A regional roads and waterways authority, buying by open tender with its neighbours, maintains embankments and canal banks that are too steep to walk behind a machine. It needs a radio-controlled, four-wheel-drive hybrid slope mower: a petrol engine cuts the grass and electric drive moves the machine, while the operator stands on safe ground.

The mower goes through maintenance gates and under handrails whose lowest bar is 600 mm above the ground. It works in rain, dust and tall grass, from -10 to 40 °C. Depots already hold 24 V chargers. Stubble height is set in the workshop, not during work. If the radio link or the supply is lost, or the machine's own stop button is pressed, travel and cutter must shut off and the machine must stay where it is on the slope.

| Need | Target or limit |
|---|---|
| Demand | 200 a year |
| Tender price | at most EUR 11,000 |
| Slope, any heading, dry turf | 30° |
| Travel speed, also uphill | at least 3.5 km/h |
| Electric drive rating | 24 V, 1,400 W in all |
| Cutter speed | 3,300 rpm |
| Cutter tip speed | at most 96 m/s |
| Cutting width | at least 450 mm |
| Stubble | within 70 to 100 mm, adjustable |
| Length, width, height | at most 1,200 x 950 x 550 mm |
| Mass, ready to work | at most 170 kg |
| Radio range, open ground | at least 100 m |
| Cutter at rest after a stop | within 7 s |
| Emergency stop | ISO 13850 |

---

**What thirty degrees asks of the wheels**

I start at the mass limit. On 30°, 170 kg pulls down the slope with 170 x 9.81 x sin 30° = 834 N. Rolling through grass, at a tenth of the load on the ground, adds 144 N. At 4 km/h, or 1.11 m/s, these 978 N take 1.09 kW at the tyres, so little of the 1,400 W may be lost on the way.

That settles the gearing. A worm drive would hold the machine by itself, but then it is at most about 50% efficient, delivers 0.7 kW and the climb fails. Two spur stages at about 92% deliver 1.29 kW. They run back freely, so holding needs a brake of its own.

I give each wheel its own 350 W motor. One larger motor a side with a chain would save two motors, but the chain would run in cut grass, and a broken one would take both drive and hold from a wheel. Four equal units also mean 800 sets of gearbox parts a year, enough to pay for casting dies.

The motor gives 1.1 N m at 3,000 rpm. With 330 mm tyres, 12:84 and 12:80 teeth make 46.7:1, which gives 64 rpm and 4.0 km/h. Rated wheel torque is 1.1 x 46.7 x 0.92 = 47 N m. Shared evenly, the limit case needs 978 x 0.165 / 4 = 40 N m. Uphill the rear pair may have to carry two thirds, which makes 54 N m, above the continuous rating. So I aim for 150 kg, where the same case needs 47.5 N m.

Steering is by skidding: no pivots, no links. With 0.6 friction, a turn on the spot at 170 kg needs 0.6 x 1,668 x 0.36 = 360 N m. Across the 745 mm track that is 40 N m a wheel. Keeping the 720 mm wheelbase shorter than the track keeps it that low. At the grip of 0.8 that I allow for steel spikes it is 53 N m, above the rating but inside the 120 N m peak, which lasts 3 s. Without slip, half a turn takes 1.1 s.

**A gearmotor that stays out of the deck**

A coaxial motor, 101 mm across at axle height, would cut through the deck plate. I set the motor 68 mm above the axle, so it lies 20 mm clear above the deck, while the gearbox reaches outward into the wheel.

At the 120 N m peak the final mesh carries 120 / 0.05 = 2.4 kN on a face 15 mm wide, so that pair is case-hardened 16MnCr5. The first gear sees 18 N m at 42 mm radius, 0.43 kN, so I take tempered 42CrMo4. Root and flank life of both stages must still be worked out. The axle is also 42CrMo4. Counting its 20 mm seat less the 3.5 mm keyway as a 16.5 mm round, torsion is 136 MPa. Without suspension two wheels can carry everything. Doubled for shock, that is 1.5 kN a wheel, and its overhang puts 2.5 kN on the outer bearing. If that wheel also scrubs sideways in a turn, at a grip of 0.8 on spikes, 1.2 kN at the tyre's 165 mm radius adds 4.6 kN. Together that is 7.1 kN. A 6204 has a static rating of about 6.5 kN, against 5.6 kN on the inner bearing, and the outer one is a 6304 with about 7.8 kN. The tooth force, up to 2.4 kN, isn't in these sums yet; if it is too much, the bearing must grow. The same load bends the axle hardest where the hub's keyway starts, with 225 N m. On the 16.5 mm round that is 510 MPa, or 560 MPa with the torsion, three quarters of its steel's yield point of about 750 MPa. Fatigue at that notch isn't reckoned, and may call for a thicker seat.

Housing and cover are A356, gravity die cast, then milled. Draft is 2° outside, and the 5.5 mm wall needs chills at the screw ears. Dowels align the bearing seats, and an NBR gasket and a lip seal keep rain out.

A spring-applied brake of 1.5 N m sits inside each motor's front shield and holds 1.5 x 46.7 = 70 N m at the wheel. The worst wheel at 170 kg, again with two thirds on one pair, needs 46 N m.

**Engine, cutter and supply under 550 mm**

The engine stands 316 mm above the deck to the top of its pull handle. Over a bay for 95 mm batteries it would reach 573 mm and miss the height limit. So it sits behind, directly on the deck, with alternator, electrics and batteries ahead under a hood. The handle tops out at 478 mm.

A governed vertical-shaft engine runs at the cutter's 3,300 rpm, so the cutter goes straight onto its crankshaft. A belt-driven spindle with a clutch would add bearings and let the cutter coast on alone; bolted on, it is slowed by the engine's compression.

The tip limit allows 96 / (π x 55) = 0.556 m. With 12 mm tip gap and 4 mm baffles that circle needs 588 mm, and my skirts leave 568 mm. I take 500 mm, hence 86 m/s. Two swinging blades of wear steel give way to stones. Each weighs about 0.16 kg with its centre at 195 mm: 0.16 x 0.195 x 346² = 3.7 kN, or 52 MPa on an 18 mm bush.

A lifting deck would have to carry the engine too. Since height is a workshop setting, an 8 mm spacer moved from above the blade carrier to below it changes the cut from 78 to 86 mm. The price aim decides this one.

A steady steep climb draws an estimated 52 A. The 12 Ah batteries alone would last less than 14 minutes, so a belt at 112:80 drives a 1.5 kW alternator. Its plate slides 20 mm each way for belt fitting and tension.

**Plate, folds and no press tools**

At 200 a year, laser cutting and folding beat pressing for deck, hood and boxes. The deck is 4 mm S235 with folded skirts, 8 mm drive brackets and towing eyes, cross ribs and a rear wall welded in. Two closed 40 x 30 x 3 bearers flank the engine's feet and take the deck's twist when a wheel hangs free. Hood and control box are 2 mm DC01.

Solid tyres cannot puncture. Two spun steel rim halves squeeze each tyre's bead from 8 to 6 mm, and four M10 bolts hold the wheel to a hub that stays on its axle.

**Wires, and what happens when they go dead**

Two 12 V batteries feed a 125 A fuse, a key isolator, a contactor and two dual motor drivers. Battery leads are 16 mm², driver leads 10 mm² and motor leads 2 x 2.5 mm². The rear motors' leads run forward in clipped conduit, the front ones straight through grommets. Brushed motors without encoders serve the price. The aerial stands outside the steel box for range. Depot chargers plug into a capped socket on the right side panel, behind a 10 A fuse.

Stop button, lost signal or lost supply drops the contactor, shorts the motors, closes the brakes and earths the magneto. The button's head ends at 368 mm, above the 330 mm tyres, between the left wheels.

**Putting it together and getting back in**

The deck is welded and coated, then flaps and rear curtain go on. Gearmotors are built on the bench and bolted to the brackets from inside. Alternator, rear panel, engine, pulleys, belt, guard and cutter follow, then electrics, control box, batteries, wheels and hood. Two latches and one bolt free the hood. A belt change means dropping the cutter and its adapter, because the adapter's flange is wider than the guard's opening.

**Against the brief**

- Size: met, 1,050 x 820 x 478 mm of 1,200 x 950 x 550 mm. Mass: met, 150 of 170 kg.
- Tipping on 30°: met at rest. The centre of mass would have to be 372.5 / tan 30° = 645 mm up sideways. Lengthwise, even 50 mm off the middle, it would have to be 310 / tan 30° = 537 mm up. Both are above the whole machine. On the move, at a grip of 0.8, it is 310 / 0.8 = 388 mm. Only the tops of engine and hood stand higher, so the tyres slide first.
- Climb and uphill speed: not met on bare rubber, since slope and rolling take 0.58 + 0.1 = 0.68 of the load on the ground and I assume 0.6 of grip; to be tested on spikes. With two thirds on one pair the motors are at their rating, with no margin, so their heat on a long climb at 40 °C must be worked out. Turning on the slope at a grip of 0.8 adds about 41 N m a wheel, which makes 88 N m. Only the 120 N m peak covers that, for 3 s at a time. Level speed: met by calculation, 4.0 against 3.5 km/h.
- Drive rating: met, 24 V, 4 x 350 W. Cutter speed: governed at 3,300 rpm, to be tested in heavy grass on a steep climb.
- Cutting width, tip speed, stubble: met, 500 mm of at least 450, 86 m/s of at most 96, 78 or 86 mm within 70 to 100.
- Holding: not met on wet grass. The brakes' torque is enough, 70 against 40 N m at 150 kg, but the grip is to be tested. It takes tan 30° = 0.58, hardly less than the 0.6 that I assume on dry turf, and on wet grass the tyres will slide first. So the tyres need steel spikes, and pull tests on dry and wet turf must set their size and the steepest wet bank. They scrub harder in a turn, and outer bearing, axle and motors are reckoned for a grip of 0.8. So on dry turf the spikes must give more than the climb's 0.68, but no more than 0.8.
- Radio range, rain, dust, temperature, ISO 13850 and the 7 s run-down: to be tested. The stop circuit's performance level, at least c, needs a calculation too. The cutter has no brake of its own, and must get one if it runs on longer.
- Depot chargers: open until the buyer names their plug and current. The socket is meant for a 3 A charger.
- Volume: the processes suit 200 a year. Price: not costed, and must be, against EUR 11,000. Folded sheet, one gearmotor used four times, brushed motors and the fixed deck serve it.

Some weak spots stay open. The slim brake is my specification, and a supplier must confirm it. There is no hand release, and the buyer has yet to say whether it can do without: pushing a dead machine needs 24 V on four plugs, and the shorted motors still resist. On a bank it could run away once its brakes open, so the deck has a towing eye at each corner, and a winch drags it up by either end with the brakes shut. At 170 kg and a grip of 0.8 that takes 834 + 0.8 x 1,444 = 1,989 N. Even one eye alone, pulled across its 8 mm, sees only 93 MPa; the 4 mm deck under its weld is still to be reckoned. At full output the alternator takes about 5 of the engine's 12 N m, so heavy grass can pull the cutter below 3,300 rpm on a steep climb. So the regulator reads the engine's speed from the alternator's frequency. From 3,200 down to 3,000 rpm it eases the alternator's current to nothing, and the batteries carry the climb. That function is my specification too, and a supplier must confirm it. The batteries last under 14 minutes at that, so the test in heavy grass must also show that they recharge between climbs. The 1.2 l tank lasts roughly 40 minutes at full load. The engine's supplier must also confirm its lubrication at a steady 30°.

The spikes aren't yet in the model that follows. Its release waits for them, and for every sum, test and answer that is still open above.

design.py (build123d, millimetres) builds the pieces and their assembly, and ends with product, the parts list, where each made piece names the folder of its shop programs. Its other words: bodies: what moves as one, the first standing still; joins: how the copies of a body hold; joints: a tree, each at 0 in the pose drawn; holds_by: the pair that keeps a setting, or hand, or load; couples: gears, screws, belts and cables; rolls: how it runs on the floor; cables: drawn only; order: each copy with the way it comes from, and how far; show: about six seconds of the product at work; along: threaded on before the wire is fixed; yearly: how many are made in a year; spec: the ratings, loads, sizes and flows of such a product; drives: what moves each axis; tolerances: datums, sizes and fits that matter, by piece. Part 1 of 4:

FILE: design.py
"""Radio-controlled four-wheel-drive hybrid slope mower. The nose points to -y; the machine's right side is -x."""

import math
from functools import cache

from build123d import *


# ---------------------------------------------------------------- stance
WHEELBASE, TRACK = 720, 745
TYRE_D, TYRE_W = 330, 75
AXLE_Y, AXLE_Z = WHEELBASE / 2, TYRE_D / 2
CLEAR = {3: 3.4, 4: 4.5, 5: 5.5, 6: 6.6, 8: 9, 10: 11}  # clearance holes
PITCH = {3: 0.5, 4: 0.7, 5: 0.8, 6: 1, 8: 1.25, 10: 1.5, 16: 2}
WELD_NUTS = {5: (10, 4, 7, 0.7), 6: (11, 5, 8, 0.75)}  # DIN 929: flats, height, the pilot's hole and height
CLINCH_D = 5.4  # shank of an M4 clinch nut
KEYWAY = {4: (2.5, 1.8), 5: (3, 2.3), 6: (3.5, 2.8), 8: (4, 3.3)}  # DIN 6885: depth in the shaft and in the hub

# ---------------------------------------------------------------- deck
PLATE, THICK_PLATE, SHEET = 4, 8, 2  # bends have an inside radius of one thickness, unless named
EDGE_BREAK = 0.4  # on the cut edges that a hand meets; milled or tumbled, and left off the model
DECK_HALF, DECK_END, DECK_TOP, SKIRT_Z = 288, 480, 162, 72
DECK_UNDER, DECK_INNER = DECK_TOP - PLATE, DECK_HALF - PLATE
LIP, LIP_ANGLE = 33, 45
TAIL_Z, TAIL_HALF = 116, 276  # rear flange
TAIL_BOLTS, TAIL_BOLT_Z = (-250, -125, 0, 125, 250), 134
BRACKET_HALF, BRACKET_TOP = 84, 197
RIB_YS, RIB_DEPTH, RIB_END_DEPTH, WALL_Y, SNIPE = (-370, -196), 50, 80, 385, 6  # cross ribs, rear wall, and their cut corners
BEARER_X, BEARER_DEPTH, CROSS_BEARER_Y = 119, 40, 236  # frame under the engine's feet
BEARER_W, BEARER_WALL, BEARER_CORNER, BEARER_VENT, BEARER_VENT_INSET = 30, 3, 6, 4, 20  # EN 10219 box section, and its vent and drain
TIP_GAP, BAFFLE_ARC = 12, 90
FLAPS, FLAP_PITCH, FLAP_W, FLAP_T, FLAP_BOTTOM = 7, 81, 77, 3, 62
ROD_D, ROD_L, ROD_THREAD, ROD_Y, ROD_Z = 8, 600, 16, -464, 140
TUBE_D, TUBE_WALL = 12, 1.5
GUARD_TOP, GUARD_BOTTOM, STRIP_H = 148, 50, 24  # rear guard
CONDUIT_D, CONDUIT_X, CLIP_YS, CLIP_REACH, CLIP_HIGH = 10, 218, (250, 110), 14.5, 7.8
LANYARD_AT = (-212, -110)
TOW_AT, TOW_EYE, TOW_HOLE = (230, 452), 36, 16  # an eye at each corner, clear of the upper drive bolts' spanner
STOP_AT, STAND_L, STAND_H = (245, -15), 120, 114  # the stop button's stand, midway between the left wheels
STOP_BOX, STOP_BASE_H, STOP_BOX_H, STOP_WALL, STOP_FIXING, GLAND_D, GLAND_THREAD = 68, 27, 53, 2.5, (40, 54), 16, 8

# ---------------------------------------------------------------- hood and control box
HOOD_HALF, HOOD_TOP, HOOD_REAR, HOOD_CREASE, HOOD_NOSE, HOOD_SLOPE = 193, 398, -25, -196, -455, 12
HOOD_FOOT, HOOD_FLANGE, NOSE_FLANGE, HOOD_BOLT_Y = 22, 18, 11, -468
NOSE_TOP = HOOD_TOP - (HOOD_CREASE - HOOD_NOSE) * math.tan(math.radians(HOOD_SLOPE))
VENT_ROWS, VENT_PITCH, VENT_W, VENT_L, VENT_Y = ((343, 8), (226, 9)), 15, 7, 57, -62  # each row's height and count; the rearmost slot
LATCH_NOTCH = (-179, 323, 370)  # in each red side's front edge, beside the latch: y, from z, to z
BOX_HALF, BOX_REAR, BOX_FRONT, BOX_TOP, BOX_FOOT = 190, -190, -450, 393, 26
BULKHEAD = BOX_REAR - SHEET  # its inner face
BOX_BOLT_X, BOX_BOLT_Y, PANEL_BOLTS = 175, -215, (-148, 0, 148)
PANEL_BOLT_Y = HOOD_REAR + 13
LATCH_Y, LATCH_Z, LATCH_L, LATCH_HOLES, LATCH_SLOT = -220, 379, 42, 12, (10, 4)
KEY_AT, KEY_BOLTS, KEY_HOLE, KEY_ANGLE = (-298, 330), 50, 33, 33  # y, z on the right panel
SOCKET_AT, SOCKET_D = (-235, 312), 24
FAN_AT, AERIAL_AT, STOP_WAY = (-282, 300), (-213, 300), (-213, 262)  # y, z on the left panel
FAN_S, FAN_T, FAN_P, FAN_BORE, LOUVRE_S, LOUVRE_T, LOUVRE_THREAD = 80, 25, 71.5, 76.4, 92, 12, 10
OUTLET_AT, RELAY_AT = (125, 335), (59, 248)  # x, z on the bulkhead
BOARD_AT, BOARD_SIZE, BOARD_HOLES, BOARD_T, BOARD_CORNER = (-5, 335), (120, 80), (110, 70), 1.6, 3
STANDOFF, STANDOFF_D = 10, 4.2
RECEIVER_AT, RECEIVER_HOLES = (-125, 374), 60
REGULATOR_AT, REGULATOR_HOLES = (-124, 326), 100  # x, z on the bulkhead's back, away from the fuel tank
ENGINE_WAY, CHARGE_WAY, CONDUIT_IN, CONDUIT_OUT = (112, 255), (-105, 255), (165, 190), (138, 245)  # grommets: x, z
SMALL_GROMMET, LARGE_GROMMET = (16, 12, 21), (20, 15, 25)  # hole, bore, flange
BATTERY, BATTERY_Y, BATTERY_GAP = (151, 98, 95), -396, 2  # 12 V 12 Ah block
PAD_T, PAD_FITTED, PAD_RIM = 6, 4, 12  # foam frame under the batteries
CUSHION = (70, 16, 3)  # foam strips in the gap round them
BATTERY_HALF = BATTERY[0]  # the two stand end to end
BATTERY_Z = DECK_TOP + SHEET + PAD_FITTED
STRAP_W, TRAY_LIP = 36, 22
DRIVER_AT, DRIVER_HOLES = (110, -272), (0, 112)  # on the deck
CONTACTOR_AT, FUSE_AT, BLOCK_AT, POST_AT, UNIT_HOLES = (0, -246), (-26, -326), (-26, -295), (56, -294), 68
PLUGS = {"supply": (-42, -32), "right driver": (-28, -32), "right brake": (-15, -32), "contactor": (-3, -32), "left brake": (9, -32), "left driver": (22, -32),
         "engine": (39, -32), "receiver": (-34, 32), "stop": (20, 32), "fan": (38, 32),
         "rear right parking": (-5, -10), "front right parking": (6, -10), "front left parking": (17, -10), "rear left parking": (28, -10)}  # on the control board

# ---------------------------------------------------------------- gearmotor
# Its own frame: z runs outward along the axle from the bracket's face
DRIVE_X = DECK_HALF + THICK_PLATE
MOTOR_RISE, CAN_D, CAN_BORE, CAN_L, SHIELD_W = 68, 101, 95, 58, 12
MODULE_1, PINION_1, WHEEL_1 = 1, 12, 84
MODULE_2, PINION_2, WHEEL_2 = 1.25, 12, 80
SHIFT, BACKLASH = 0.3, 0.08
CENTRES_1, CENTRES_2 = MODULE_1 * (PINION_1 + WHEEL_1) / 2, MODULE_2 * (PINION_2 + WHEEL_2) / 2
LAY_RISE = (CENTRES_2**2 - CENTRES_1**2 + MOTOR_RISE**2) / (2 * MOTOR_RISE)
AXLE_AT, MOTOR_AT, LAY_AT = (0, 0), (0, MOTOR_RISE), (-math.sqrt(CENTRES_2**2 - LAY_RISE**2), LAY_RISE)
AXLE_BEARING, LAY_BEARING, FRONT_BEARING, REAR_BEARING = (20, 47, 14), (10, 26, 8), (15, 35, 11), (10, 30, 9)  # 6204, 6000, 6202, 6200
WHEEL_BEARING = (20, 52, 15)  # 6304, the axle's outer one, in the cover
INNER_RINGS = {AXLE_BEARING: 28.6, WHEEL_BEARING: 30.4, LAY_BEARING: 15.1, FRONT_BEARING: 21.4, REAR_BEARING: 16.4}
SEAL = (30, 42, 7)
CASE = ((AXLE_AT, 60), (MOTOR_AT, 52.5), (LAY_AT, 52))  # the circles that the case is wrapped round
CASE_WALL, DRAFT, CORE_DRAFT, BLEND, PAD = 5.5, 2, 3, 2, 1
SPLIT, GASKET_T, COVER_T, DOME_TOP = 24.5, 0.5, 5, 45.5
COVER_Z = SPLIT + 0.8 * GASKET_T  # the gasket is squeezed by a fifth
INNER_FACE, OUTER_FACE, END_PLAY = 12, 40, 0.4  # the bearings' faces toward the gears
WAVE_WASHER, WAVE_HIGH = (24.7, 29.6, 0.4), 1.5  # behind the armature: bore, outside, sheet; fitted height, 2.6 when free
GEAR_1, GEAR_2 = (14, 23), (24, 39)  # from, to
MOUNTS, MOUNT_BOSS = ((-60, 18), (60, 18), (-47, -47), (47, -47)), 10
COVER_SCREWS, DOWELS, SCREW_BOSS = ((0, -66), (-66, -14), (-90, 56), (-38, 106), (38, 102), (55, 45), (64, -17)), ((27, -60), (-70, 85)), 7
DOWEL_D, DOWEL_L, DOWEL_DEPTH, DOWEL_TIGHT, DOWEL_SLIP, DOWEL_PILOT = 5, 12, 7, 0.02, 0.03, 4.7
CAN_END = -SHIELD_W - CAN_L
SHIELD_END, SHIELD_FLOOR, SPIGOT, SPIGOT_D = CAN_END - SHIELD_W, CAN_END - 8, 3, CAN_BORE - 0.06
TIE_R, CARD_R, BOOT_W, BOOT_ROOT, BOOT_R, DRAIN_D, DRAIN_R = 42, 29, 12, 43, 57.5, 3.3, 43
LAY_SEAT, AXLE_SEAT = 12, 22
LAY_PRESS, AXLE_PRESS, K6 = 0.025, 0.04, 0.01  # interference of the two keyed gears and of a bearing's bore
H7 = 0.012  # play of a bearing's outside, which slides into its seat by hand
AXLE_COLLAR, AXLE_THREAD, AXLE_END = 26, 16, 111
LAY_KEY, GEAR_KEY, HUB_KEY = (4, 4, 8), (6, 6, 14), (6, 6, 25)
LAY_KEY_Z, GEAR_KEY_Z, HUB_KEY_Z = 17.5, 31.8, 71
HUB_KEYWAY = (*HUB_KEY[:2], HUB_KEY[2] + HUB_KEY[0])  # a cutter's radius longer at each end than its square-ended key
BRAKE_D, BRAKE_L, BRAKE_BORE, BRAKE_PCD, BRAKE_THREAD, BRAKE_LEAD_R = 68, 15, 18, 61, 7, 31  # the parking brake inside the motor's front shield
BRAKE_FLANGE, BRAKE_DISC, BRAKE_HUB, BRAKE_PLATE, BRAKE_GAP = (38, 2), (53, 2.5), (28, 10), 2.5, 0.15  # bore or diameter, and thickness; pressure plate, air gap
BRAKE_PILOT, BRAKE_RECESS, SPOT_D, SPOT_RISE = BRAKE_D + 0.2, 1.5, 7, 1  # the recess that centres it, and the faced pads under its screws
BRAKE_KEY, BRAKE_KEY_Z = GEAR_KEY, -8.5

# ---------------------------------------------------------------- wheel
RIM_D, RIM_T, RIM_BEND, PILOT_D = 246, 3, 4.5, 75
RIM_LINE = ((PILOT_D / 2, 1.5), (69, 1.5), (78, 4.5), (101, 4.5), (103, 23), (112, 26), (113, 33), (RIM_D / 2, 36))  # middle of the sheet: radius, depth
WHEEL_Z = TRACK / 2 - DRIVE_X
WHEEL_BOLTS, WHEEL_PCD = 4, 110
HUB_D, HUB_T, HUB_START, HUB_END = 134, 10, OUTER_FACE + WHEEL_BEARING[2], 85
HUB_FACE, HUB_PILOT = WHEEL_Z - RIM_T, PILOT_D - 0.8
LUGS, LUG_H, LUG_ROOT_R, SHOULDER_R, TYRE_STRETCH = 11, 13, 136, 143, 1  # the tyre is that much smaller in radius than its seat
BEAD_RS, BEAD_T, WEB_T = (81, 87), 8, 5  # the rim halves squeeze the tyre's bead to 6

# ---------------------------------------------------------------- engine, cutter and alternator
CRANK_Y, ENGINE_PCD, ENGINE_PILOT = 110, 203.2, 90  # vertical-shaft mower flange, three M8
ENGINE_BOLTS = [(ENGINE_PCD / 2 * math.cos(math.radians(a)), ENGINE_PCD / 2 * math.sin(math.radians(a))) for a in (90, 210, 330)]
SHROUD_BOTTOM, SHROUD_TOP, RECOIL_TOP = 325, 392, 448
CLEANER_AT, CLEANER_SIZE, CLEANER_BOTTOM, CLEANER_TOP = (-150, 146), (72, 116), 308, 392  # from the crankshaft
STARTER_AT, STARTER_D = (112, -50), 60
HANDLE_AT, FILLER_AT = (140, -30, 428), (-99, -96)
SILENCER, SILENCER_OUTLET, SILENCER_GAP = ((90, 165), (72, 180), (215, 300)), (102, 272), 10  # x, y, z; the outlet's y, z; air under its guard
CRANK_D, CRANK_SHOULDER, CRANK_END, CRANK_KEY, CRANK_KEY_Z = 25, 148, 100, (8, 7, 40), 124
CENTRE_BOLT, CENTRE_PITCH = 9.525, 25.4 / 24  # 3/8-24 UNF
PULLEY_W, ENGINE_PULLEY, ALTERNATOR_PULLEY, BELT_CENTRES = 20, 112, 80, 218.6
BELT_W, BELT_H, BELT_PITCH, GROOVE_ANGLE, GROOVE_DEPTH = 13, 8, 3.3, 34, 12  # V-belt section A, and its ISO 4183 groove for pulleys up to 118
PULLEY_Z = CRANK_SHOULDER - PULLEY_W
ADAPTER_HUB, ADAPTER_FLANGE, ADAPTER_SPIGOT, CARRIER_PCD, CARRIER_Z = 44, 96, 40, 72, 82
RECESS_D, WASHER_SEAT = 34, CARRIER_Z + 14  # the centre bolt and its washer lie inside the adapter
SPACER_Z, FLANGE_Z, FLANGE_TOP = (CARRIER_Z + k * THICK_PLATE for k in (1, 2, 3))
CUT_D, PIVOT_R, BLADE_W, BLADE_BEVEL, BLADE_FLOAT = 500, 155, 50, 30, 0.4
BUSH_D, BUSH_FLANGE, BUSH_FLANGE_T, BUSH_SKID, BUSH_L = 18, 30, 5, 2, PLATE + 2 * BLADE_FLOAT
SUNK_HEAD = 2.24  # an ISO 10642 head, in diameters
ALTERNATOR_Y = CRANK_Y - BELT_CENTRES
ALTERNATOR_SHAFT, ALTERNATOR_KEY, ALTERNATOR_HOLES, ALTERNATOR_PILOT, ALTERNATOR_EAR, ALTERNATOR_TOP = 17, (5, 5, 16), 100, 50, 9, 280
SLIDE, SLIDE_PITCH, SLIDE_PLATE = 20, (164, 56), (200, 120)  # the alternator's travel each way, its four clamp bolts, its plate
SLIDE_SLOTS = (10.5, CLEAR[8])  # widths of the plate's far slot and of the one beside the jack screw
JACK_X, JACK_Z, JACK_FACE, JACK_GAP, JACK_TAB, LUG_SIZE = 122, 190, 34, SLIDE + 4, 28, (30, 48)  # belt tensioner
JACK_L, JACK_WAY, TAB_BEND = 60, 22, 12  # the jack screw's length, its hole in the rear panel, the inside radius of its tab
BELT_GUARD_HALF, BELT_GUARD_Z, BELT_GUARD_ENDS, BELT_GUARD_TABS, BELT_GUARD_BOLT_X = 68, 114, (-185, 182), (12, 150), 84

UP = (Align.CENTER, Align.CENTER, Align.MIN)
DOWN = (Align.CENTER, Align.CENTER, Align.MAX)


# ================================================================ sketches that several pieces use
def polar(radius, degrees, centre=(0, 0)):
    return centre[0] + radius * math.cos(math.radians(degrees)), centre[1] + radius * math.sin(math.radians(degrees))


def bearing_of(a, b):
    return math.degrees(math.atan2(b[1] - a[1], b[0] - a[0]))


def folded(plane, points, thickness, radius=None):
    """The section of a folded sheet whose middle runs through the points."""
    with BuildSketch(plane) as section:
        with BuildLine():
            FilletPolyline(*points, radius=radius or 1.5 * thickness)
        trace(line_width=thickness)
    return section.sketch


def half_section(points):
    """The half section (radius, z) of a round piece."""
    with BuildSketch(Plane.XZ) as section:
        Polygon(*points, align=None)
    return section.sketch


def wrapped(circles, z=0, grow=0):
    """The outline of a band drawn tight round circles that are listed clockwise or anticlockwise."""
    circles = [(centre, r + grow) for centre, r in circles]
    if sum(a[0] * b[1] - a[1] * b[0] for (a, _), (b, _) in zip(circles, circles[1:] + circles[:1])) < 0:
        circles.reverse()
    pairs = list(zip(circles, circles[1:] + circles[:1]))
    normals = [bearing_of(a, b) - math.degrees(math.acos((ra - rb) / math.dist(a, b))) for (a, ra), (b, rb) in pairs]
    with BuildSketch(Plane.XY.offset(z)) as outline:
        with BuildLine():
            for k, ((a, ra), (b, rb)) in enumerate(pairs):
                CenterArc(a, ra, normals[k - 1], (normals[k] - normals[k - 1]) % 360)
                Line(polar(ra, normals[k], a), polar(rb, normals[k], b))
        make_face()
    return outline.sketch


def tip_radius(module, teeth, shift):
    return module * (teeth / 2 + 1 + shift)


def spur(module, teeth, shift, z):
    """Involute teeth of 20 degrees, one of them on +x."""
    pitch = module * teeth / 2
    base, tip, root = pitch * math.cos(math.radians(20)), tip_radius(module, teeth, shift), pitch - module * (1.25 - shift)
    involute = lambda r: math.tan(a := math.acos(base / max(r, base))) - a
    thick = module * (math.pi / 2 + 2 * shift * math.tan(math.radians(20))) - BACKLASH
    half = lambda r: math.degrees(thick / 2 / pitch + involute(pitch) - involute(r))
    low = max(base, root)
    radii = (low, 0.6 * low + 0.4 * tip, tip)
    with BuildSketch() as tooth:
        with BuildLine():
            for side in (-1, 1):
                ThreePointArc(*(polar(r, side * half(r)) for r in radii))
            Line(polar(tip, -half(tip)), polar(tip, half(tip)))
            Polyline(*(polar(r, side * half(low)) for r, side in ((low, -1), (root - module, -1), (root - module, 1), (low, 1))))
        make_face()
    with BuildSketch(Plane.XY.offset(z)) as wheel:
        Circle(root)
        with PolarLocations(0, teeth):
            add(tooth.sketch)
    return wheel.sketch


def key_seat(shaft_d, key, z):
    """The floor of a closed keyway on a shaft's +x side."""
    with BuildSketch(Plane.YZ.offset(shaft_d / 2 - KEYWAY[key[0]][0])) as seat:
        with Locations((0, z)):
            SlotOverall(key[2], key[0], rotation=90)
    return seat.sketch


def hub_keyway(bore, key):
    with BuildSketch() as keyway:
        Rectangle(bore / 2 + KEYWAY[key[0]][1], key[0], align=(Align.MIN, Align.CENTER))
    return keyway.sketch


def rod(at, d, z0, z1, mode=Mode.ADD):
    """A cylinder along z, added to or cut from the piece that is being built."""
    with Locations((*at, min(z0, z1))):
        Cylinder(d / 2, abs(z1 - z0), align=UP, mode=mode)


def hole(at, d, z0, z1):
    rod(at, d, z0, z1, Mode.SUBTRACT)


def block(xs, ys, zs, mode=Mode.ADD):
    with Locations((sum(xs) / 2, sum(ys) / 2, sum(zs) / 2)):
        Box(*(abs(b - a) for a, b in (xs, ys, zs)), mode=mode)


def drafted(at, r, z0, z1, mode=Mode.ADD, root=0, crown=0):
    """A cast boss or cored hole: r at z0, narrowing by the draft toward z1, blended at its root and rounded at its crown."""
    small = r - abs(z1 - z0) * math.tan(math.radians(CORE_DRAFT if mode == Mode.SUBTRACT else DRAFT))
    toe, sunk = r + root + 0.1, z0 + math.copysign(1, z0 - z1)
    base = [(toe, z0), (toe, sunk), (0, sunk)] if root else [(0, z0)]
    with BuildSketch(Plane((*at, 0), (1, 0, 0), (0, -1, 0))) as section:
        Polygon((0, z1), (small, z1), (r, z0), *base, align=None)
        for corner, radius in (((r, z0), root), ((small, z1), crown)):
            if radius:
                fillet(section.vertices().sort_by_distance(corner)[0], radius)
    revolve(section.sketch, Axis((*at, 0), (0, 0, 1)), mode=mode)


def blind_hole(at, d, depth, drill, drill_depth, z, way):
    """A tapped or reamed hole from the face z, with its drill's run-on and point."""
    hole(at, d, z, z + way * depth)
    hole(at, drill, z, z + way * drill_depth)
    with Locations(Location((*at, z + way * drill_depth), (90 - 90 * way, 0, 0))):
        Cone(drill / 2, 0, drill / 2 * math.tan(math.radians(20)), align=UP, mode=Mode.SUBTRACT)


def pair(centre, span, along_y=False):
    return [(centre[0], centre[1] + s * span / 2) if along_y else (centre[0] + s * span / 2, centre[1]) for s in (-1, 1)]


def square(centre, wide, high=None):
    return [(centre[0] + sx * wide / 2, centre[1] + sy * (high or wide) / 2) for sx in (-1, 1) for sy in (-1, 1)]


# ================================================================ chassis
CLIP_BOLTS = [(s * (CONDUIT_X - CLIP_REACH), y) for s in (-1, 1) for y in CLIP_YS]
BOX_BOLTS = [(s * BOX_BOLT_X, y) for y in (BOX_BOLT_Y, BATTERY_Y) for s in (-1, 1)]
BELT_GUARD_BOLTS = [(s * BELT_GUARD_BOLT_X, y) for s in (-1, 1) for y in BELT_GUARD_TABS]
UNIT_BOLTS = [*(p for s in (-1, 1) for p in pair((s * DRIVER_AT[0], DRIVER_AT[1]), DRIVER_HOLES[1], True)),
              *pair(CONTACTOR_AT, UNIT_HOLES), *pair(FUSE_AT, UNIT_HOLES), *pair(BLOCK_AT, UNIT_HOLES), *pair(POST_AT, UNIT_HOLES, True)]
DECK_M6 = [(0, HOOD_BOLT_Y), LANYARD_AT, *CLIP_BOLTS, *BOX_BOLTS, *((x, PANEL_BOLT_Y) for x in PANEL_BOLTS)]
SLIDE_BOLTS = square((0, ALTERNATOR_Y), *SLIDE_PITCH)
BEARER_ENDS = (RIB_YS[1] + PLATE / 2, WALL_Y - PLATE / 2)
BEARER_L = BEARER_ENDS[1] - BEARER_ENDS[0]
STOP_SCREWS = square((0, 0), *STOP_FIXING)[::3]
LUG_Y = ALTERNATOR_Y + JACK_FACE + JACK_GAP


def make_deck():
    middle = DECK_TOP - PLATE / 2
    lip_start = (-DECK_END + PLATE / 2 * math.tan(math.radians(LIP_ANGLE / 2)), middle)
    lip_at = lambda along: polar(along, 180 + LIP_ANGLE, lip_start)
    with BuildPart() as deck:
        # top with its front lip and rear flange
        extrude(folded(Plane.YZ, [lip_at(LIP), lip_start, (DECK_END - PLATE / 2, middle), (DECK_END - PLATE / 2, TAIL_Z)], PLATE), TAIL_HALF, both=True)
        with BuildSketch(Plane.YZ):
            with Locations(lip_at((LIP + PLATE) / 2)):
                Rectangle(LIP - PLATE, PLATE, rotation=LIP_ANGLE)
        extrude(amount=DECK_HALF, both=True)
        # skirts
        side = DECK_HALF - PLATE / 2
        skirts = folded(Plane.XZ.offset(3 * PLATE - DECK_END), [(-side, SKIRT_Z), (-side, middle), (side, middle), (side, SKIRT_Z)], PLATE)
        extrude(skirts, 2 * DECK_END - 4 * PLATE, dir=(0, -1, 0))
        with BuildSketch(Plane.XY.offset(DECK_TOP)):
            with Locations((0, CRANK_Y)):
                Circle(ENGINE_PILOT / 2 + 0.5)
                with Locations(*ENGINE_BOLTS):
                    Circle(CLEAR[8] / 2)
            with Locations((0, ALTERNATOR_Y)):
                SlotCenterToCenter(2 * SLIDE, ALTERNATOR_PILOT + 4, rotation=90)
            with Locations(*SLIDE_BOLTS):
                Circle(CLEAR[8] / 2)
            for d, places in ((6, DECK_M6 + BELT_GUARD_BOLTS), (5, UNIT_BOLTS)):  # for the weld nuts' pilots
                with Locations(*places):
                    Circle(WELD_NUTS[d][2] / 2)
        extrude(amount=-PLATE, mode=Mode.SUBTRACT)
        with BuildSketch(Plane.YZ):
            with Locations(*((y + u, AXLE_Z + v) for y in (-AXLE_Y, AXLE_Y) for u, v in MOUNTS if v < 0)):
                Circle(CLEAR[8] / 2 + 0.5)
            with Locations((ROD_Y, ROD_Z)):
                Circle(ROD_D / 2 + 0.25)
        extrude(amount=DECK_HALF, both=True, mode=Mode.SUBTRACT)
        with BuildSketch(Plane.XZ.offset(-DECK_END)):
            with Locations(*((x, TAIL_BOLT_Z) for x in TAIL_BOLTS)):
                Circle(CLEAR[6] / 2)
        extrude(amount=PLATE, mode=Mode.SUBTRACT)
    return deck.part


def make_drive_bracket():
    """In the gearmotor's frame. Its saddle clears the motor and the axle's inner bearing boss."""
    with BuildPart() as bracket:
        with BuildSketch():
            with Locations((0, (BRACKET_TOP + SKIRT_Z) / 2 - AXLE_Z)):
                RectangleRounded(2 * BRACKET_HALF, BRACKET_TOP - SKIRT_Z, 6)
            with Locations(MOTOR_AT):
                Circle(CAN_D / 2 + 2.5, mode=Mode.SUBTRACT)
            with Locations((0, 20)):
                SlotCenterToCenter(40, 60, rotation=90, mode=Mode.SUBTRACT)
            with Locations(*MOUNTS):
                Circle(CLEAR[8] / 2, mode=Mode.SUBTRACT)
        extrude(amount=-THICK_PLATE)
    return bracket.part


def stiffener(half_length, thickness, *lower_half):
    """A plate on edge under the deck, its upper corners cut to clear the bend or weld that it meets."""
    half = [(half_length - SNIPE, 0), (half_length, -SNIPE), *lower_half]
    with BuildPart() as plate:
        with BuildSketch():
            Polygon(*half[::-1], *((-x, y) for x, y in half), align=None)
        extrude(amount=thickness / 2, both=True)
    return plate.part


def make_cross_rib():
    """Ties the skirts together beside the front axle and ahead of the alternator."""
    return stiffener(DECK_INNER, PLATE, (DECK_INNER, -RIB_END_DEPTH), (DECK_INNER - 12, -RIB_END_DEPTH), (DECK_INNER - 90, -RIB_DEPTH))


def make_rear_wall():
    """Closes the cutting chamber behind the blades, from skirt to skirt and as low as they."""
    return stiffener(DECK_INNER, PLATE, (DECK_INNER, SKIRT_Z - DECK_UNDER))


def make_engine_bearer():
    """Runs forward along z from the rear wall. Its closed section takes the deck's twist off the engine's feet when a wheel hangs free."""
    with BuildPart() as bearer:
        with BuildSketch():
            RectangleRounded(BEARER_W, BEARER_DEPTH, BEARER_CORNER)
            RectangleRounded(BEARER_W - 2 * BEARER_WALL, BEARER_DEPTH - 2 * BEARER_WALL, BEARER_CORNER - BEARER_WALL, mode=Mode.SUBTRACT)
        extrude(amount=BEARER_L)
        with BuildSketch(Plane.XZ.offset(BEARER_DEPTH / 2)):  # vent and drain in the underside, ahead of the blades
            with Locations((0, BEARER_L - BEARER_VENT_INSET)):
                Circle(BEARER_VENT / 2)
        extrude(amount=-BEARER_WALL, mode=Mode.SUBTRACT)
    return bearer.part


def make_cross_bearer():
    """Beside the engine's rear foot."""
    half = BEARER_X - BEARER_W / 2
    return stiffener(half, THICK_PLATE, (half, -BEARER_DEPTH))


def make_baffle():
    """Rolled side wall of the cutting chamber."""
    inner = CUT_D / 2 + TIP_GAP
    with BuildPart() as baffle:
        with BuildSketch(Plane.XZ.rotated((0, 0, -BAFFLE_ARC / 2))):
            with Locations((inner, 0)):
                Rectangle(PLATE, DECK_UNDER - SKIRT_Z, align=Align.MIN)
        revolve(axis=Axis.Z, revolution_arc=BAFFLE_ARC)
    return baffle.part


def make_tension_lug():
    """Carries the belt's jack screw."""
    with BuildPart() as lug:
        with BuildSketch() as outline:
            Rectangle(*LUG_SIZE, align=(Align.CENTER, Align.MIN))
            fillet(outline.vertices().group_by(Axis.Y)[-1], 8)
            with Locations((0, JACK_Z - DECK_TOP)):
                Circle(8 / 2, mode=Mode.SUBTRACT)
        extrude(amount=THICK_PLATE)
    return lug.part


def make_tow_eye():
    """A winch drags the machine by it, with the brakes shut."""
    with BuildPart() as eye:
        with BuildSketch() as outline:
            Rectangle(TOW_EYE, TOW_EYE, align=(Align.CENTER, Align.MIN))
            fillet(outline.vertices().group_by(Axis.Y)[-1], 12)
            with Locations((0, TOW_EYE / 2)):
                Circle(TOW_HOLE / 2, mode=Mode.SUBTRACT)
        extrude(amount=THICK_PLATE / 2, both=True)
    return eye.part


def make_stop_stand():
    """Holds the stop button face up above the tyres' tops."""
    leg, top = (STAND_L - PLATE) / 2, STAND_H - PLATE / 2
    with BuildPart() as stand:
        extrude(folded(Plane.YZ, [(-leg, 0), (-leg, top), (leg, top), (leg, 0)], PLATE), STOP_BOX / 2, both=True)
        for at in STOP_SCREWS:
            hole(at, 4, STAND_H - PLATE, STAND_H)
    return stand.part


def make_flap():
    with BuildPart() as flap:
        with BuildSketch() as outline:
            with Locations((0, -TUBE_D / 2)):
                Rectangle(FLAP_W, ROD_Z - TUBE_D / 2 - FLAP_BOTTOM, align=(Align.CENTER, Align.MAX))
            fillet(outline.vertices().group_by(Axis.Y)[0], 2)
        extrude(amount=FLAP_T / 2, both=True)
    return flap.part


def make_flap_tube():
    with BuildPart() as tube:
        with BuildSketch(Plane.YZ):
            Circle(TUBE_D / 2)
            Circle(TUBE_D / 2 - TUBE_WALL, mode=Mode.SUBTRACT)
        extrude(amount=(FLAP_PITCH - 0.6) / 2, both=True)
    return tube.part


def make_flap_rod():
    with BuildPart() as pin:
        Cylinder(ROD_D / 2, ROD_L)
        chamfer(pin.edges().filter_by(GeomType.CIRCLE), 0.8)
    return pin.part


def make_rear_guard():
    """Rubber curtain behind the cutter."""
    with BuildPart() as guard:
        with BuildSketch():
            with Locations((0, (GUARD_TOP + GUARD_BOTTOM) / 2 - TAIL_BOLT_Z)):
                RectangleRounded(2 * TAIL_HALF, GUARD_TOP - GUARD_BOTTOM, 4)
            with Locations(*((x, 0) for x in TAIL_BOLTS)):
                Circle(CLEAR[6] / 2, mode=Mode.SUBTRACT)
        extrude(amount=PLATE)
    return guard.part


def make_guard_strip():
    with BuildPart() as strip:
        with BuildSketch():
            RectangleRounded(2 * TAIL_HALF, STRIP_H, 4)
            with Locations(*((x, 0) for x in TAIL_BOLTS)):
                Circle(CLEAR[6] / 2 + 0.2, mode=Mode.SUBTRACT)
        extrude(amount=PLATE)
    return strip.part


# ================================================================ hood and control box
def make_hood():
    t, flat_half = SHEET, HOOD_HALF - 2 * SHEET
    setback = lambda degrees, radius: radius * math.tan(math.radians(degrees / 2))
    crease = (HOOD_CREASE + setback(HOOD_SLOPE, t / 2), HOOD_TOP - t / 2)
    brow = (HOOD_NOSE + t / 2, NOSE_TOP - setback(90 - HOOD_SLOPE, t / 2))
    slope_length = (HOOD_CREASE - HOOD_NOSE) / math.cos(math.radians(HOOD_SLOPE))
    # planes across each panel: x across the hood, y out of the panel, z along it toward the nose
    top = Plane((0, HOOD_REAR, HOOD_TOP), (1, 0, 0), (0, -1, 0))
    slope = Plane((0, HOOD_CREASE, HOOD_TOP), (1, 0, 0), (0, *polar(1, 180 + HOOD_SLOPE)))
    nose = Plane((0, HOOD_NOSE, NOSE_TOP), (1, 0, 0), (0, 0, -1))
    side = HOOD_HALF - t / 2
    with BuildPart() as hood:
        foot = DECK_TOP + t / 2
        extrude(folded(Plane.YZ, [(HOOD_REAR, crease[1]), crease, brow, (brow[0], foot), (HOOD_NOSE - HOOD_FOOT, foot)], t), flat_half - 1, both=True)
        fillet(hood.edges().filter_by(Axis.Z).group_by(Axis.Y)[0], 8)
        # The flanges are parted by bend reliefs at the crease and the brow
        for plane, start, end, depth in ((top, 0, HOOD_REAR - HOOD_CREASE - 2, HOOD_TOP - DECK_TOP),
                                         (slope, 2, slope_length - 5, HOOD_FLANGE),
                                         (nose, HOOD_FLANGE + 0.5, NOSE_TOP - DECK_TOP - 6, NOSE_FLANGE)):
            channel = folded(plane.offset(start), [(-side, -depth), (-side, -t / 2), (side, -t / 2), (side, -depth)], t)
            extrude(channel, end - start, dir=plane.z_dir)
        under_slope = lambda y, depth: (y, HOOD_TOP - (HOOD_CREASE - y) * math.tan(math.radians(HOOD_SLOPE)) - depth / math.cos(math.radians(HOOD_SLOPE)))
        with BuildSketch(Plane.YZ.offset(side), Plane.YZ.offset(-side)):  # the sloping flanges run on into the nose's corners
            ends = (HOOD_NOSE + t + 0.5, HOOD_NOSE + 20)
            Polygon(*(under_slope(y, 3 * t) for y in ends), *(under_slope(y, HOOD_FLANGE) for y in ends[::-1]), align=None)
        extrude(amount=t / 2, both=True)
        with BuildSketch(Plane.YZ):
            with Locations(*((VENT_Y - k * VENT_PITCH, z) for z, count in VENT_ROWS for k in range(count))):
                SlotOverall(VENT_L, VENT_W, rotation=90)
            with Locations((HOOD_CREASE, LATCH_NOTCH[1])):
                RectangleRounded(2 * (LATCH_NOTCH[0] - HOOD_CREASE), LATCH_NOTCH[2] - LATCH_NOTCH[1], t, align=(Align.CENTER, Align.MIN))
            with Locations((LATCH_Y, LATCH_Z + LATCH_SLOT[1] / 2)):
                Rectangle(*LATCH_SLOT)  # the latch hooks in here
        extrude(amount=HOOD_HALF, both=True, mode=Mode.SUBTRACT)
        hole((0, HOOD_BOLT_Y), CLEAR[6], DECK_TOP, DECK_TOP + t)
    return hood.part


LATCH_SCREWS = pair((LATCH_Y, LATCH_Z - LATCH_L), LATCH_HOLES)
FRONT_LEAD = (-AXLE_Y, AXLE_Z + MOTOR_RISE + BOOT_R)
CONDUITS_OUT, CONDUITS_IN, RELAYS_AT = (pair((0, z), 2 * x) for x, z in (CONDUIT_OUT, CONDUIT_IN, RELAY_AT))
BULKHEAD_SCREWS = [*pair(RECEIVER_AT, RECEIVER_HOLES), *(at for relay in RELAYS_AT for at in pair(relay, UNIT_HOLES, True))]


def make_control_box():
    """Both black side panels and the bulkhead between them, in one blank."""
    t, side, back = SHEET, BOX_HALF - SHEET / 2, BOX_REAR - SHEET / 2
    with BuildPart() as box:
        walls = folded(Plane.XY.offset(DECK_TOP + 3 * t), [(-side, BOX_FRONT), (-side, back), (side, back), (side, BOX_FRONT)], t)
        extrude(walls, BOX_TOP - DECK_TOP - 3 * t, dir=(0, 0, 1))
        block((-BOX_HALF + 4 * t, BOX_HALF - 4 * t), (BULKHEAD, BOX_REAR), (DECK_TOP, BOX_TOP))
        for s in (-1, 1):
            foot = folded(Plane.XZ.offset(-BOX_FRONT), [(s * side, DECK_TOP + 4 * t), (s * side, DECK_TOP + t / 2), (s * (BOX_HALF - BOX_FOOT), DECK_TOP + t / 2)], t)
            extrude(foot, BOX_REAR - BOX_FRONT - 10, dir=(0, 1, 0))
        with BuildSketch(Plane.YZ):  # the top edges follow the hood's slope
            Polygon((HOOD_CREASE, BOX_TOP), (HOOD_NOSE, BOX_TOP), (HOOD_NOSE, NOSE_TOP - HOOD_TOP + BOX_TOP), align=None)
        extrude(amount=HOOD_HALF, both=True, mode=Mode.SUBTRACT)
        with BuildSketch(Plane.YZ):  # both panels
            with Locations(FRONT_LEAD):
                Circle(SMALL_GROMMET[0] / 2)
            with Locations(*LATCH_SCREWS):
                Circle(CLINCH_D / 2)
        extrude(amount=BOX_HALF, both=True, mode=Mode.SUBTRACT)
        with BuildSketch(Plane.YZ):  # right panel
            with Locations(KEY_AT):
                Circle(KEY_HOLE / 2)
            with Locations(*pair(KEY_AT, KEY_BOLTS)):
                Circle(CLEAR[5] / 2)
            with Locations(SOCKET_AT):
                Circle(SOCKET_D / 2 + 0.2)
        extrude(amount=-BOX_HALF, mode=Mode.SUBTRACT)
        with BuildSketch(Plane.YZ):  # left panel
            with Locations(STOP_WAY):
                Circle(SMALL_GROMMET[0] / 2)
            with Locations(AERIAL_AT):
                Circle(CLEAR[6] / 2)
            with Locations(FAN_AT):
                Circle(FAN_BORE / 2)
            with Locations(*square(FAN_AT, FAN_P)):
                Circle(CLEAR[4] / 2)
        extrude(amount=BOX_HALF, mode=Mode.SUBTRACT)
        with BuildSketch(Plane.XZ.offset(-BOX_REAR)):  # bulkhead
            with Locations(OUTLET_AT):
                Circle(FAN_BORE / 2)
            with Locations(*square(OUTLET_AT, FAN_P)):
                Circle(CLEAR[4] / 2)
            with Locations(*pair(REGULATOR_AT, REGULATOR_HOLES)):
                Circle(CLEAR[5] / 2)
            with Locations(*BULKHEAD_SCREWS):
                Circle(CLINCH_D / 2)
            with Locations(*square(BOARD_AT, *BOARD_HOLES)):
                Circle(STANDOFF_D / 2)  # M3 clinch standoffs
            with Locations(*CONDUITS_OUT):
                Circle(SMALL_GROMMET[0] / 2)
            with Locations(ENGINE_WAY, CHARGE_WAY):
                Circle(LARGE_GROMMET[0] / 2)
        extrude(amount=t, mode=Mode.SUBTRACT)
        for at in BOX_BOLTS:
            hole(at, CLEAR[6] + 0.9, DECK_TOP, DECK_TOP + t)
    return box.part


def make_rear_panel():
    """Closes the alternator's bay toward the engine and carries the hood's rear edge."""
    t, y = SHEET, HOOD_REAR - SHEET / 2
    with BuildPart() as panel:
        top = HOOD_TOP - 1.5 * t
        extrude(folded(Plane.YZ, [(HOOD_REAR + 24, DECK_TOP + t / 2), (y, DECK_TOP + t / 2), (y, top), (HOOD_REAR - 20, top)], t), BOX_HALF - t, both=True)
        with BuildSketch(Plane.XZ.offset(-HOOD_REAR)):
            with Locations(*CONDUITS_IN):
                Circle(SMALL_GROMMET[0] / 2)
            with Locations(ENGINE_WAY):
                Circle(LARGE_GROMMET[0] / 2)
            with Locations((JACK_X, JACK_Z)):
                Circle(JACK_WAY / 2)
        extrude(amount=t, mode=Mode.SUBTRACT)
        for x in PANEL_BOLTS:
            hole((x, PANEL_BOLT_Y), CLEAR[6] + 0.4, DECK_TOP, DECK_TOP + t)
    return panel.part


def make_battery_tray():
    t, side = SHEET, BATTERY[1] / 2 + SHEET / 2 + BATTERY_GAP
    with BuildPart() as tray:
        extrude(folded(Plane.YZ, [(-side, TRAY_LIP), (-side, t / 2), (side, t / 2), (side, TRAY_LIP)], t), BATTERY_HALF - 2, both=True)
    return tray.part


def make_battery_pad():
    """Squeezed by a third, it presses the batteries against their strap."""
    long, wide = 2 * BATTERY_HALF - 6, BATTERY[1] - 5
    with BuildPart() as pad:
        with BuildSketch():
            RectangleRounded(long, wide, 5)
            with Locations(*pair((0, 0), long / 2)):
                RectangleRounded(long / 2 - 2 * PAD_RIM, wide - 2 * PAD_RIM, 5, mode=Mode.SUBTRACT)
        extrude(amount=PAD_T)
    return pad.part


def make_battery_cushion():
    """Takes up the tolerance of the batteries' cases."""
    with BuildPart() as cushion:
        with BuildSketch():
            RectangleRounded(*CUSHION[:2], 3)
        extrude(amount=CUSHION[2])
    return cushion.part


def make_battery_strap():
    t, leg, foot = SHEET, BATTERY_HALF + SHEET / 2 + BATTERY_GAP, DECK_TOP + 1.5 * SHEET
    top = BATTERY_Z + BATTERY[2] + t / 2
    half = [(leg, top), (leg, foot), (BOX_BOLT_X + 10, foot)]
    with BuildPart() as strap:
        extrude(folded(Plane.XZ, [*((-x, z) for x, z in half[::-1]), *half], t), STRAP_W / 2, both=True)
        for s in (-1, 1):
            hole((s * BOX_BOLT_X, 0), CLEAR[6] + 0.9, foot - t, foot + t)
    return strap.part


def make_control_board():
    with BuildPart() as board:
        with BuildSketch():
            RectangleRounded(*BOARD_SIZE, BOARD_CORNER)
            with Locations(*square((0, 0), *BOARD_HOLES)):
                Circle(3.2 / 2, mode=Mode.SUBTRACT)
        extrude(amount=BOARD_T)
    return board.part


# ================================================================ gearmotor
AXLE_FLOOR, LAY_FLOOR, RELIEF = INNER_FACE - AXLE_BEARING[2], INNER_FACE - LAY_BEARING[2], 0.6
MOTOR_FACE = -SHIELD_W - SPIGOT
BRAKE_SEAT, SPOT_FACE, PINION_BOSS = MOTOR_FACE + BRAKE_L, PAD + CASE_WALL + SPOT_RISE, GEAR_1[0] - 1
BRAKE_HOLES, BRAKE_SCREWS = ([polar(BRAKE_PCD / 2, angle, centre) for angle in (30, 150, 270)] for centre in ((0, 0), MOTOR_AT))
AXLE_ROOF, LAY_ROOF = OUTER_FACE + WHEEL_BEARING[2] + END_PLAY, OUTER_FACE + LAY_BEARING[2] + END_PLAY
COVER_END = AXLE_ROOF + SEAL[2] + 0.2
AXLE_RELIEF, LAY_RELIEF, PINION_HOLE = 40, 21, 29
TIE_BOLTS = pair(MOTOR_AT, 2 * TIE_R)
COVER_THREAD, COVER_DRILL, MOUNT_THREAD, MOUNT_DRILL = 13, 16, 17, 20


def case_outline(z, grow=0):
    """The joint face's outline, with a blended ear for each screw and dowel."""
    with BuildSketch(Plane.XY.offset(z)) as outline:
        add(wrapped(CASE, grow=grow))
        with Locations(*COVER_SCREWS, *DOWELS):
            Circle(SCREW_BOSS + grow)
        with Locations(*MOUNTS[1:]):
            Circle(MOUNT_BOSS + grow)
        offset(amount=2 * BLEND)
        offset(amount=-2 * BLEND)
    return outline.sketch


def housing_casting(stock=0):
    """The gear housing with the motor's front end shield, and that much stock on the faces that are machined."""
    grow, top, floor = stock * math.tan(math.radians(DRAFT)), SPLIT + stock, PAD + CASE_WALL
    with BuildPart() as room:
        extrude(wrapped(CASE, top, grow - CASE_WALL), top - floor, dir=(0, 0, -1), taper=DRAFT)
        fillet(room.edges().group_by(Axis.Z)[0], BLEND)
    with BuildPart() as casting:
        rod(AXLE_AT, 300, PAD, top)
        drafted(AXLE_AT, 28.5, PAD, AXLE_FLOOR - 4.5, root=BLEND, crown=BLEND)
        drafted(MOTOR_AT, CAN_D / 2 + 0.3, PAD, MOTOR_FACE - stock, root=BLEND)
        for at in MOUNTS:
            drafted(at, MOUNT_BOSS - 1.5, PAD, -stock)
        extrude(case_outline(top, grow), top - MOTOR_FACE + stock + 1, dir=(0, 0, -1), taper=DRAFT, mode=Mode.INTERSECT)
        add(room.part, mode=Mode.SUBTRACT)
        drafted(MOTOR_AT, 37.3 + stock * math.tan(math.radians(CORE_DRAFT)), MOTOR_FACE - stock, BRAKE_SEAT - BRAKE_RECESS, Mode.SUBTRACT, crown=1.5)  # the parking brake's pocket
        drafted(MOUNTS[0], MOUNT_BOSS - 1.5, floor, GEAR_1[0] - 1, root=1.5, crown=1)  # the first gear runs over this one
        drafted(AXLE_AT, 28.5, floor, INNER_FACE, root=BLEND, crown=1)
        drafted(LAY_AT, 18.5, floor, INNER_FACE, root=1.5, crown=1)
        drafted(MOTOR_AT, 22, floor, PINION_BOSS, root=BLEND, crown=1)
        for at in BRAKE_SCREWS:
            drafted(at, SPOT_D / 2, floor, SPOT_FACE + stock, root=0.8)
        if stock:
            drafted(AXLE_AT, AXLE_RELIEF / 2 - 1, INNER_FACE, AXLE_FLOOR + stock, Mode.SUBTRACT, crown=BLEND)
            drafted(LAY_AT, LAY_RELIEF / 2 - 1, INNER_FACE, LAY_FLOOR + stock, Mode.SUBTRACT, crown=BLEND)
            drafted(MOTOR_AT, PINION_HOLE / 2 - 1, PINION_BOSS, BRAKE_SEAT - BRAKE_RECESS, Mode.SUBTRACT)
    return casting.part


def make_gear_housing():
    with BuildPart() as housing:
        add(housing_casting())
        with BuildSketch(Plane.XY.offset(-SHIELD_W)):  # the motor's spigot
            with Locations(MOTOR_AT):
                Circle(CAN_D / 2 + 2)
                Circle(SPIGOT_D / 2, mode=Mode.SUBTRACT)
        extrude(amount=-SPIGOT, mode=Mode.SUBTRACT)
        for at, seat, floor, relief in ((AXLE_AT, AXLE_BEARING[1], AXLE_FLOOR, AXLE_RELIEF), (LAY_AT, LAY_BEARING[1], LAY_FLOOR, LAY_RELIEF)):
            hole(at, seat + H7, floor, INNER_FACE)
            hole(at, relief, floor - RELIEF, floor)
            with Locations((*at, INNER_FACE)):
                Cone(seat / 2, seat / 2 + 0.5, 0.5, align=DOWN, mode=Mode.SUBTRACT)
        hole(MOTOR_AT, BRAKE_PILOT, MOTOR_FACE, BRAKE_SEAT)
        hole(MOTOR_AT, FRONT_BEARING[1] + H7, BRAKE_SEAT, BRAKE_SEAT + FRONT_BEARING[2])
        hole(MOTOR_AT, PINION_HOLE, BRAKE_SEAT, PINION_BOSS)
        for seat, mouth in ((BRAKE_PILOT, BRAKE_SEAT - BRAKE_RECESS), (FRONT_BEARING[1], BRAKE_SEAT)):
            with Locations((*MOTOR_AT, mouth)):
                Cone(seat / 2 + 0.5, seat / 2, 0.5, align=UP, mode=Mode.SUBTRACT)
        for at in BRAKE_SCREWS:
            hole(at, CLEAR[3], BRAKE_SEAT, SPOT_FACE)
        for at in TIE_BOLTS:
            hole(at, 5, MOTOR_FACE, INNER_FACE)
        hole(MOUNTS[0], 8, 0, GEAR_1[0])
        for at in MOUNTS[1:]:
            blind_hole(at, 8, MOUNT_THREAD, 6.8, MOUNT_DRILL, 0, 1)
        for at in COVER_SCREWS:
            blind_hole(at, 5, COVER_THREAD, 4.2, COVER_DRILL, SPLIT, -1)
        for at in DOWELS:
            hole(at, DOWEL_D - DOWEL_TIGHT, SPLIT - DOWEL_DEPTH - 1, SPLIT)
            hole(at, DOWEL_PILOT, PAD, SPLIT)
    return housing.part


def cover_casting(stock=0):
    grow, face, top = stock * math.tan(math.radians(DRAFT)), COVER_Z - stock, COVER_Z + COVER_T
    with BuildPart() as casting:
        extrude(case_outline(face, grow), top - face, dir=(0, 0, 1), taper=DRAFT)
        drafted(AXLE_AT, 58, top, DOME_TOP, root=1.5, crown=2 * BLEND)
        drafted(LAY_AT, 19, top, LAY_ROOF + 3.7, root=BLEND, crown=BLEND)
        drafted(AXLE_AT, 32, DOME_TOP, COVER_END + stock, root=BLEND)
        drafted(AXLE_AT, 53.5 + grow, face, OUTER_FACE + 0.5, Mode.SUBTRACT, crown=1.5)
        drafted(LAY_AT, 15 + grow, face, OUTER_FACE + 0.5, Mode.SUBTRACT)
        if stock:
            drafted(AXLE_AT, SEAL[1] / 2 - 1, OUTER_FACE, COVER_END + stock, Mode.SUBTRACT)
            drafted(LAY_AT, LAY_RELIEF / 2 - 1, OUTER_FACE, LAY_ROOF - stock, Mode.SUBTRACT, crown=BLEND)
    return casting.part

def make_gear_cover():
    with BuildPart() as cover:
        add(cover_casting())
        for at, seat, roof in ((AXLE_AT, WHEEL_BEARING[1], AXLE_ROOF), (LAY_AT, LAY_BEARING[1], LAY_ROOF)):
            hole(at, seat + H7, OUTER_FACE, roof)
            with Locations((*at, OUTER_FACE + 0.5)):
                Cone(seat / 2 + 0.5, seat / 2, 0.5, align=UP, mode=Mode.SUBTRACT)
        hole(LAY_AT, LAY_RELIEF, LAY_ROOF, LAY_ROOF + RELIEF)
        hole(AXLE_AT, SEAL[1], AXLE_ROOF, COVER_END)
        with Locations((0, 0, COVER_END)):
            Cone(SEAL[1] / 2, SEAL[1] / 2 + 0.5, 0.5, align=DOWN, mode=Mode.SUBTRACT)
        for at in COVER_SCREWS:
            hole(at, CLEAR[5], COVER_Z, COVER_Z + COVER_T)
        for at in DOWELS:
            hole(at, DOWEL_D + DOWEL_SLIP, COVER_Z, COVER_Z + COVER_T)
    return cover.part


def make_gasket():
    with BuildPart() as gasket:
        with BuildSketch():
            add(case_outline(0))
            add(wrapped(CASE, grow=-CASE_WALL), mode=Mode.SUBTRACT)
            with Locations(*COVER_SCREWS, *DOWELS):
                Circle(CLEAR[5] / 2, mode=Mode.SUBTRACT)
        extrude(amount=GASKET_T)
    return gasket.part


def stepped(steps, lead=0.5):
    """The outline (radius, z) of a shaft from (diameter, from, to) steps, with a lead-in on each end and each rise toward its thickest step."""
    thickest = max(range(len(steps)), key=lambda k: steps[k][0])
    points = []
    for k, (d, z0, z1) in enumerate(steps):
        r = d / 2
        opens_low = k <= thickest and (k == 0 or d - steps[k - 1][0] > 3 * lead)
        opens_high = k >= thickest and (k == len(steps) - 1 or d - steps[k + 1][0] > 3 * lead)
        points += [(r - lead, z0), (r, z0 + lead)] if opens_low else [(r, z0)]
        points += [(r, z1 - lead), (r - lead, z1)] if opens_high else [(r, z1)]
    return points


HUB_SEAT_END = HUB_END - 2
AXLE_STEPS = ((AXLE_BEARING[0] + K6, AXLE_FLOOR + 0.5, INNER_FACE), (AXLE_COLLAR, INNER_FACE, GEAR_2[0]), (AXLE_SEAT + AXLE_PRESS, GEAR_2[0], OUTER_FACE - 0.3),
              (AXLE_BEARING[0] + K6, OUTER_FACE - 0.3, HUB_START), (AXLE_BEARING[0] - 0.03, HUB_START, HUB_SEAT_END), (AXLE_THREAD, HUB_SEAT_END, AXLE_END))
AXLE_RELIEF_GROOVE = (12.8, 4)  # diameter, width
LAY_STEPS = ((LAY_BEARING[0] + K6, LAY_FLOOR + 0.5, INNER_FACE), (LAY_SEAT + LAY_PRESS, INNER_FACE, GEAR_1[1]), (2 * tip_radius(MODULE_2, PINION_2, SHIFT), GEAR_1[1], GEAR_2[1]),
             (LAY_SEAT, GEAR_2[1], OUTER_FACE), (LAY_BEARING[0] + K6, OUTER_FACE, OUTER_FACE + LAY_BEARING[2] - 0.5))


def solid_of(outline):
    return [(0, outline[0][1]), *outline, (0, outline[-1][1])]


def make_axle():
    with BuildPart() as axle:
        revolve(half_section(solid_of(stepped(AXLE_STEPS))), Axis.Z)
        with BuildSketch(Plane.XZ):
            with Locations((AXLE_RELIEF_GROOVE[0] / 2, HUB_SEAT_END)):
                Rectangle(2, AXLE_RELIEF_GROOVE[1], align=Align.MIN)
        revolve(axis=Axis.Z, mode=Mode.SUBTRACT)
        extrude(key_seat(AXLE_SEAT, GEAR_KEY, GEAR_KEY_Z), 5, mode=Mode.SUBTRACT)
        extrude(key_seat(AXLE_BEARING[0], HUB_KEYWAY, HUB_KEY_Z), 5, mode=Mode.SUBTRACT)
    return axle.part


def make_layshaft():
    with BuildPart() as shaft:
        revolve(half_section(solid_of(stepped(LAY_STEPS, 0.3))), Axis.Z)
        with BuildPart(mode=Mode.SUBTRACT):
            rod((0, 0), 30, GEAR_1[1], GEAR_2[1])
            extrude(spur(MODULE_2, PINION_2, SHIFT, GEAR_1[1]), GEAR_2[1] - GEAR_1[1], dir=(0, 0, 1), mode=Mode.SUBTRACT)
        extrude(key_seat(LAY_SEAT, LAY_KEY, LAY_KEY_Z), 4, mode=Mode.SUBTRACT)
    return shaft.part


def bore_outline(d, z0, z1, lead=0.5):
    return [(d / 2 + lead, z0), (d / 2, z0 + lead), (d / 2, z1 - lead), (d / 2 + lead, z1)]


FIRST_HUB, FINAL_HUB = (22, INNER_FACE + 0.6), (29, OUTER_FACE)  # diameter, z of its face


def make_first_gear():
    with BuildPart() as gear:
        extrude(spur(MODULE_1, WHEEL_1, -SHIFT, GEAR_1[0]), GEAR_1[1] - GEAR_1[0], dir=(0, 0, 1))
        rod((0, 0), FIRST_HUB[0], FIRST_HUB[1], GEAR_1[0])
        revolve(half_section(solid_of(bore_outline(LAY_SEAT, FIRST_HUB[1], GEAR_1[1]))), Axis.Z, mode=Mode.SUBTRACT)
        extrude(hub_keyway(LAY_SEAT, LAY_KEY), GEAR_1[1], mode=Mode.SUBTRACT)
    return gear.part


def make_final_gear():
    with BuildPart() as gear:
        extrude(spur(MODULE_2, WHEEL_2, -SHIFT, GEAR_2[0]), GEAR_2[1] - GEAR_2[0], dir=(0, 0, 1))
        rod((0, 0), FINAL_HUB[0], GEAR_2[1], FINAL_HUB[1])
        revolve(half_section(solid_of(bore_outline(AXLE_SEAT, GEAR_2[0], FINAL_HUB[1]))), Axis.Z, mode=Mode.SUBTRACT)
        extrude(hub_keyway(AXLE_SEAT, GEAR_KEY), FINAL_HUB[1], mode=Mode.SUBTRACT)
    return gear.part


SHIELD_SEAT = SHIELD_FLOOR - REAR_BEARING[2] - WAVE_HIGH
SHIELD_BOSS_END, SHIELD_BORE, SHIELD_RELIEF = SHIELD_SEAT - 3.7, REAR_BEARING[1] + H7, 24
SHIELD_BACK = [(19, SHIELD_BOSS_END), (20, SHIELD_BOSS_END + 1), (20, SHIELD_END), (CAN_D / 2 - 1, SHIELD_END), (CAN_D / 2, SHIELD_END + 1)]
SHIELD_FRONT = [(CAN_D / 2, CAN_END), (SPIGOT_D / 2, CAN_END), (SPIGOT_D / 2, CAN_END + SPIGOT - 0.5), (SPIGOT_D / 2 - 0.5, CAN_END + SPIGOT)]
SHIELD_INSIDE = [(45.3, CAN_END + SPIGOT), (45.3, SHIELD_FLOOR), (SHIELD_BORE / 2 + 0.5, SHIELD_FLOOR), (SHIELD_BORE / 2, SHIELD_FLOOR - 0.5),
                 (SHIELD_BORE / 2, SHIELD_SEAT), (SHIELD_RELIEF / 2, SHIELD_SEAT), (SHIELD_RELIEF / 2, SHIELD_SEAT - RELIEF)]


def make_end_shield():
    with BuildPart() as shield:
        revolve(half_section(solid_of(SHIELD_BACK + SHIELD_FRONT + SHIELD_INSIDE)), Axis.Z)
        block((-BOOT_W / 2, BOOT_W / 2), (40, CAN_D), (SHIELD_FLOOR, CAN_END + SPIGOT), Mode.SUBTRACT)  # notch for the lead's boot and the can's lug
        hole((0, -DRAIN_R), DRAIN_D, SHIELD_END, SHIELD_FLOOR)  # drain
        for at in pair((0, 0), 2 * TIE_R):
            hole(at, CLEAR[5], SHIELD_END, SHIELD_FLOOR)
        for at in pair((0, 0), 2 * CARD_R):
            hole(at, 4, SHIELD_END, SHIELD_FLOOR)
    return shield.part


def make_motor_can():
    """Goes onto both spigots with sealant."""
    with BuildPart() as can:
        rod((0, 0), CAN_D, CAN_END, -SHIELD_W)
        revolve(half_section(solid_of(bore_outline(CAN_BORE, CAN_END, -SHIELD_W))), Axis.Z, mode=Mode.SUBTRACT)
        for angle in (12, 102, 192, 282):  # four ferrite magnets
            with BuildSketch(Plane.XZ.rotated((0, 0, angle))):
                with Locations((37.6, -58)):
                    Rectangle(10.5, 36, align=Align.MIN)
            revolve(axis=Axis.Z, revolution_arc=66)
        block((0.1 - BOOT_W / 2, BOOT_W / 2 - 0.1), (CAN_BORE / 2 - 2, CAN_BORE / 2 + 1), (CAN_END, CAN_END + SPIGOT))  # this lug times the magnets to the brushes
    return can.part


STACK, STACK_D, COMMUTATOR_D = (-55, -25), 74, 32
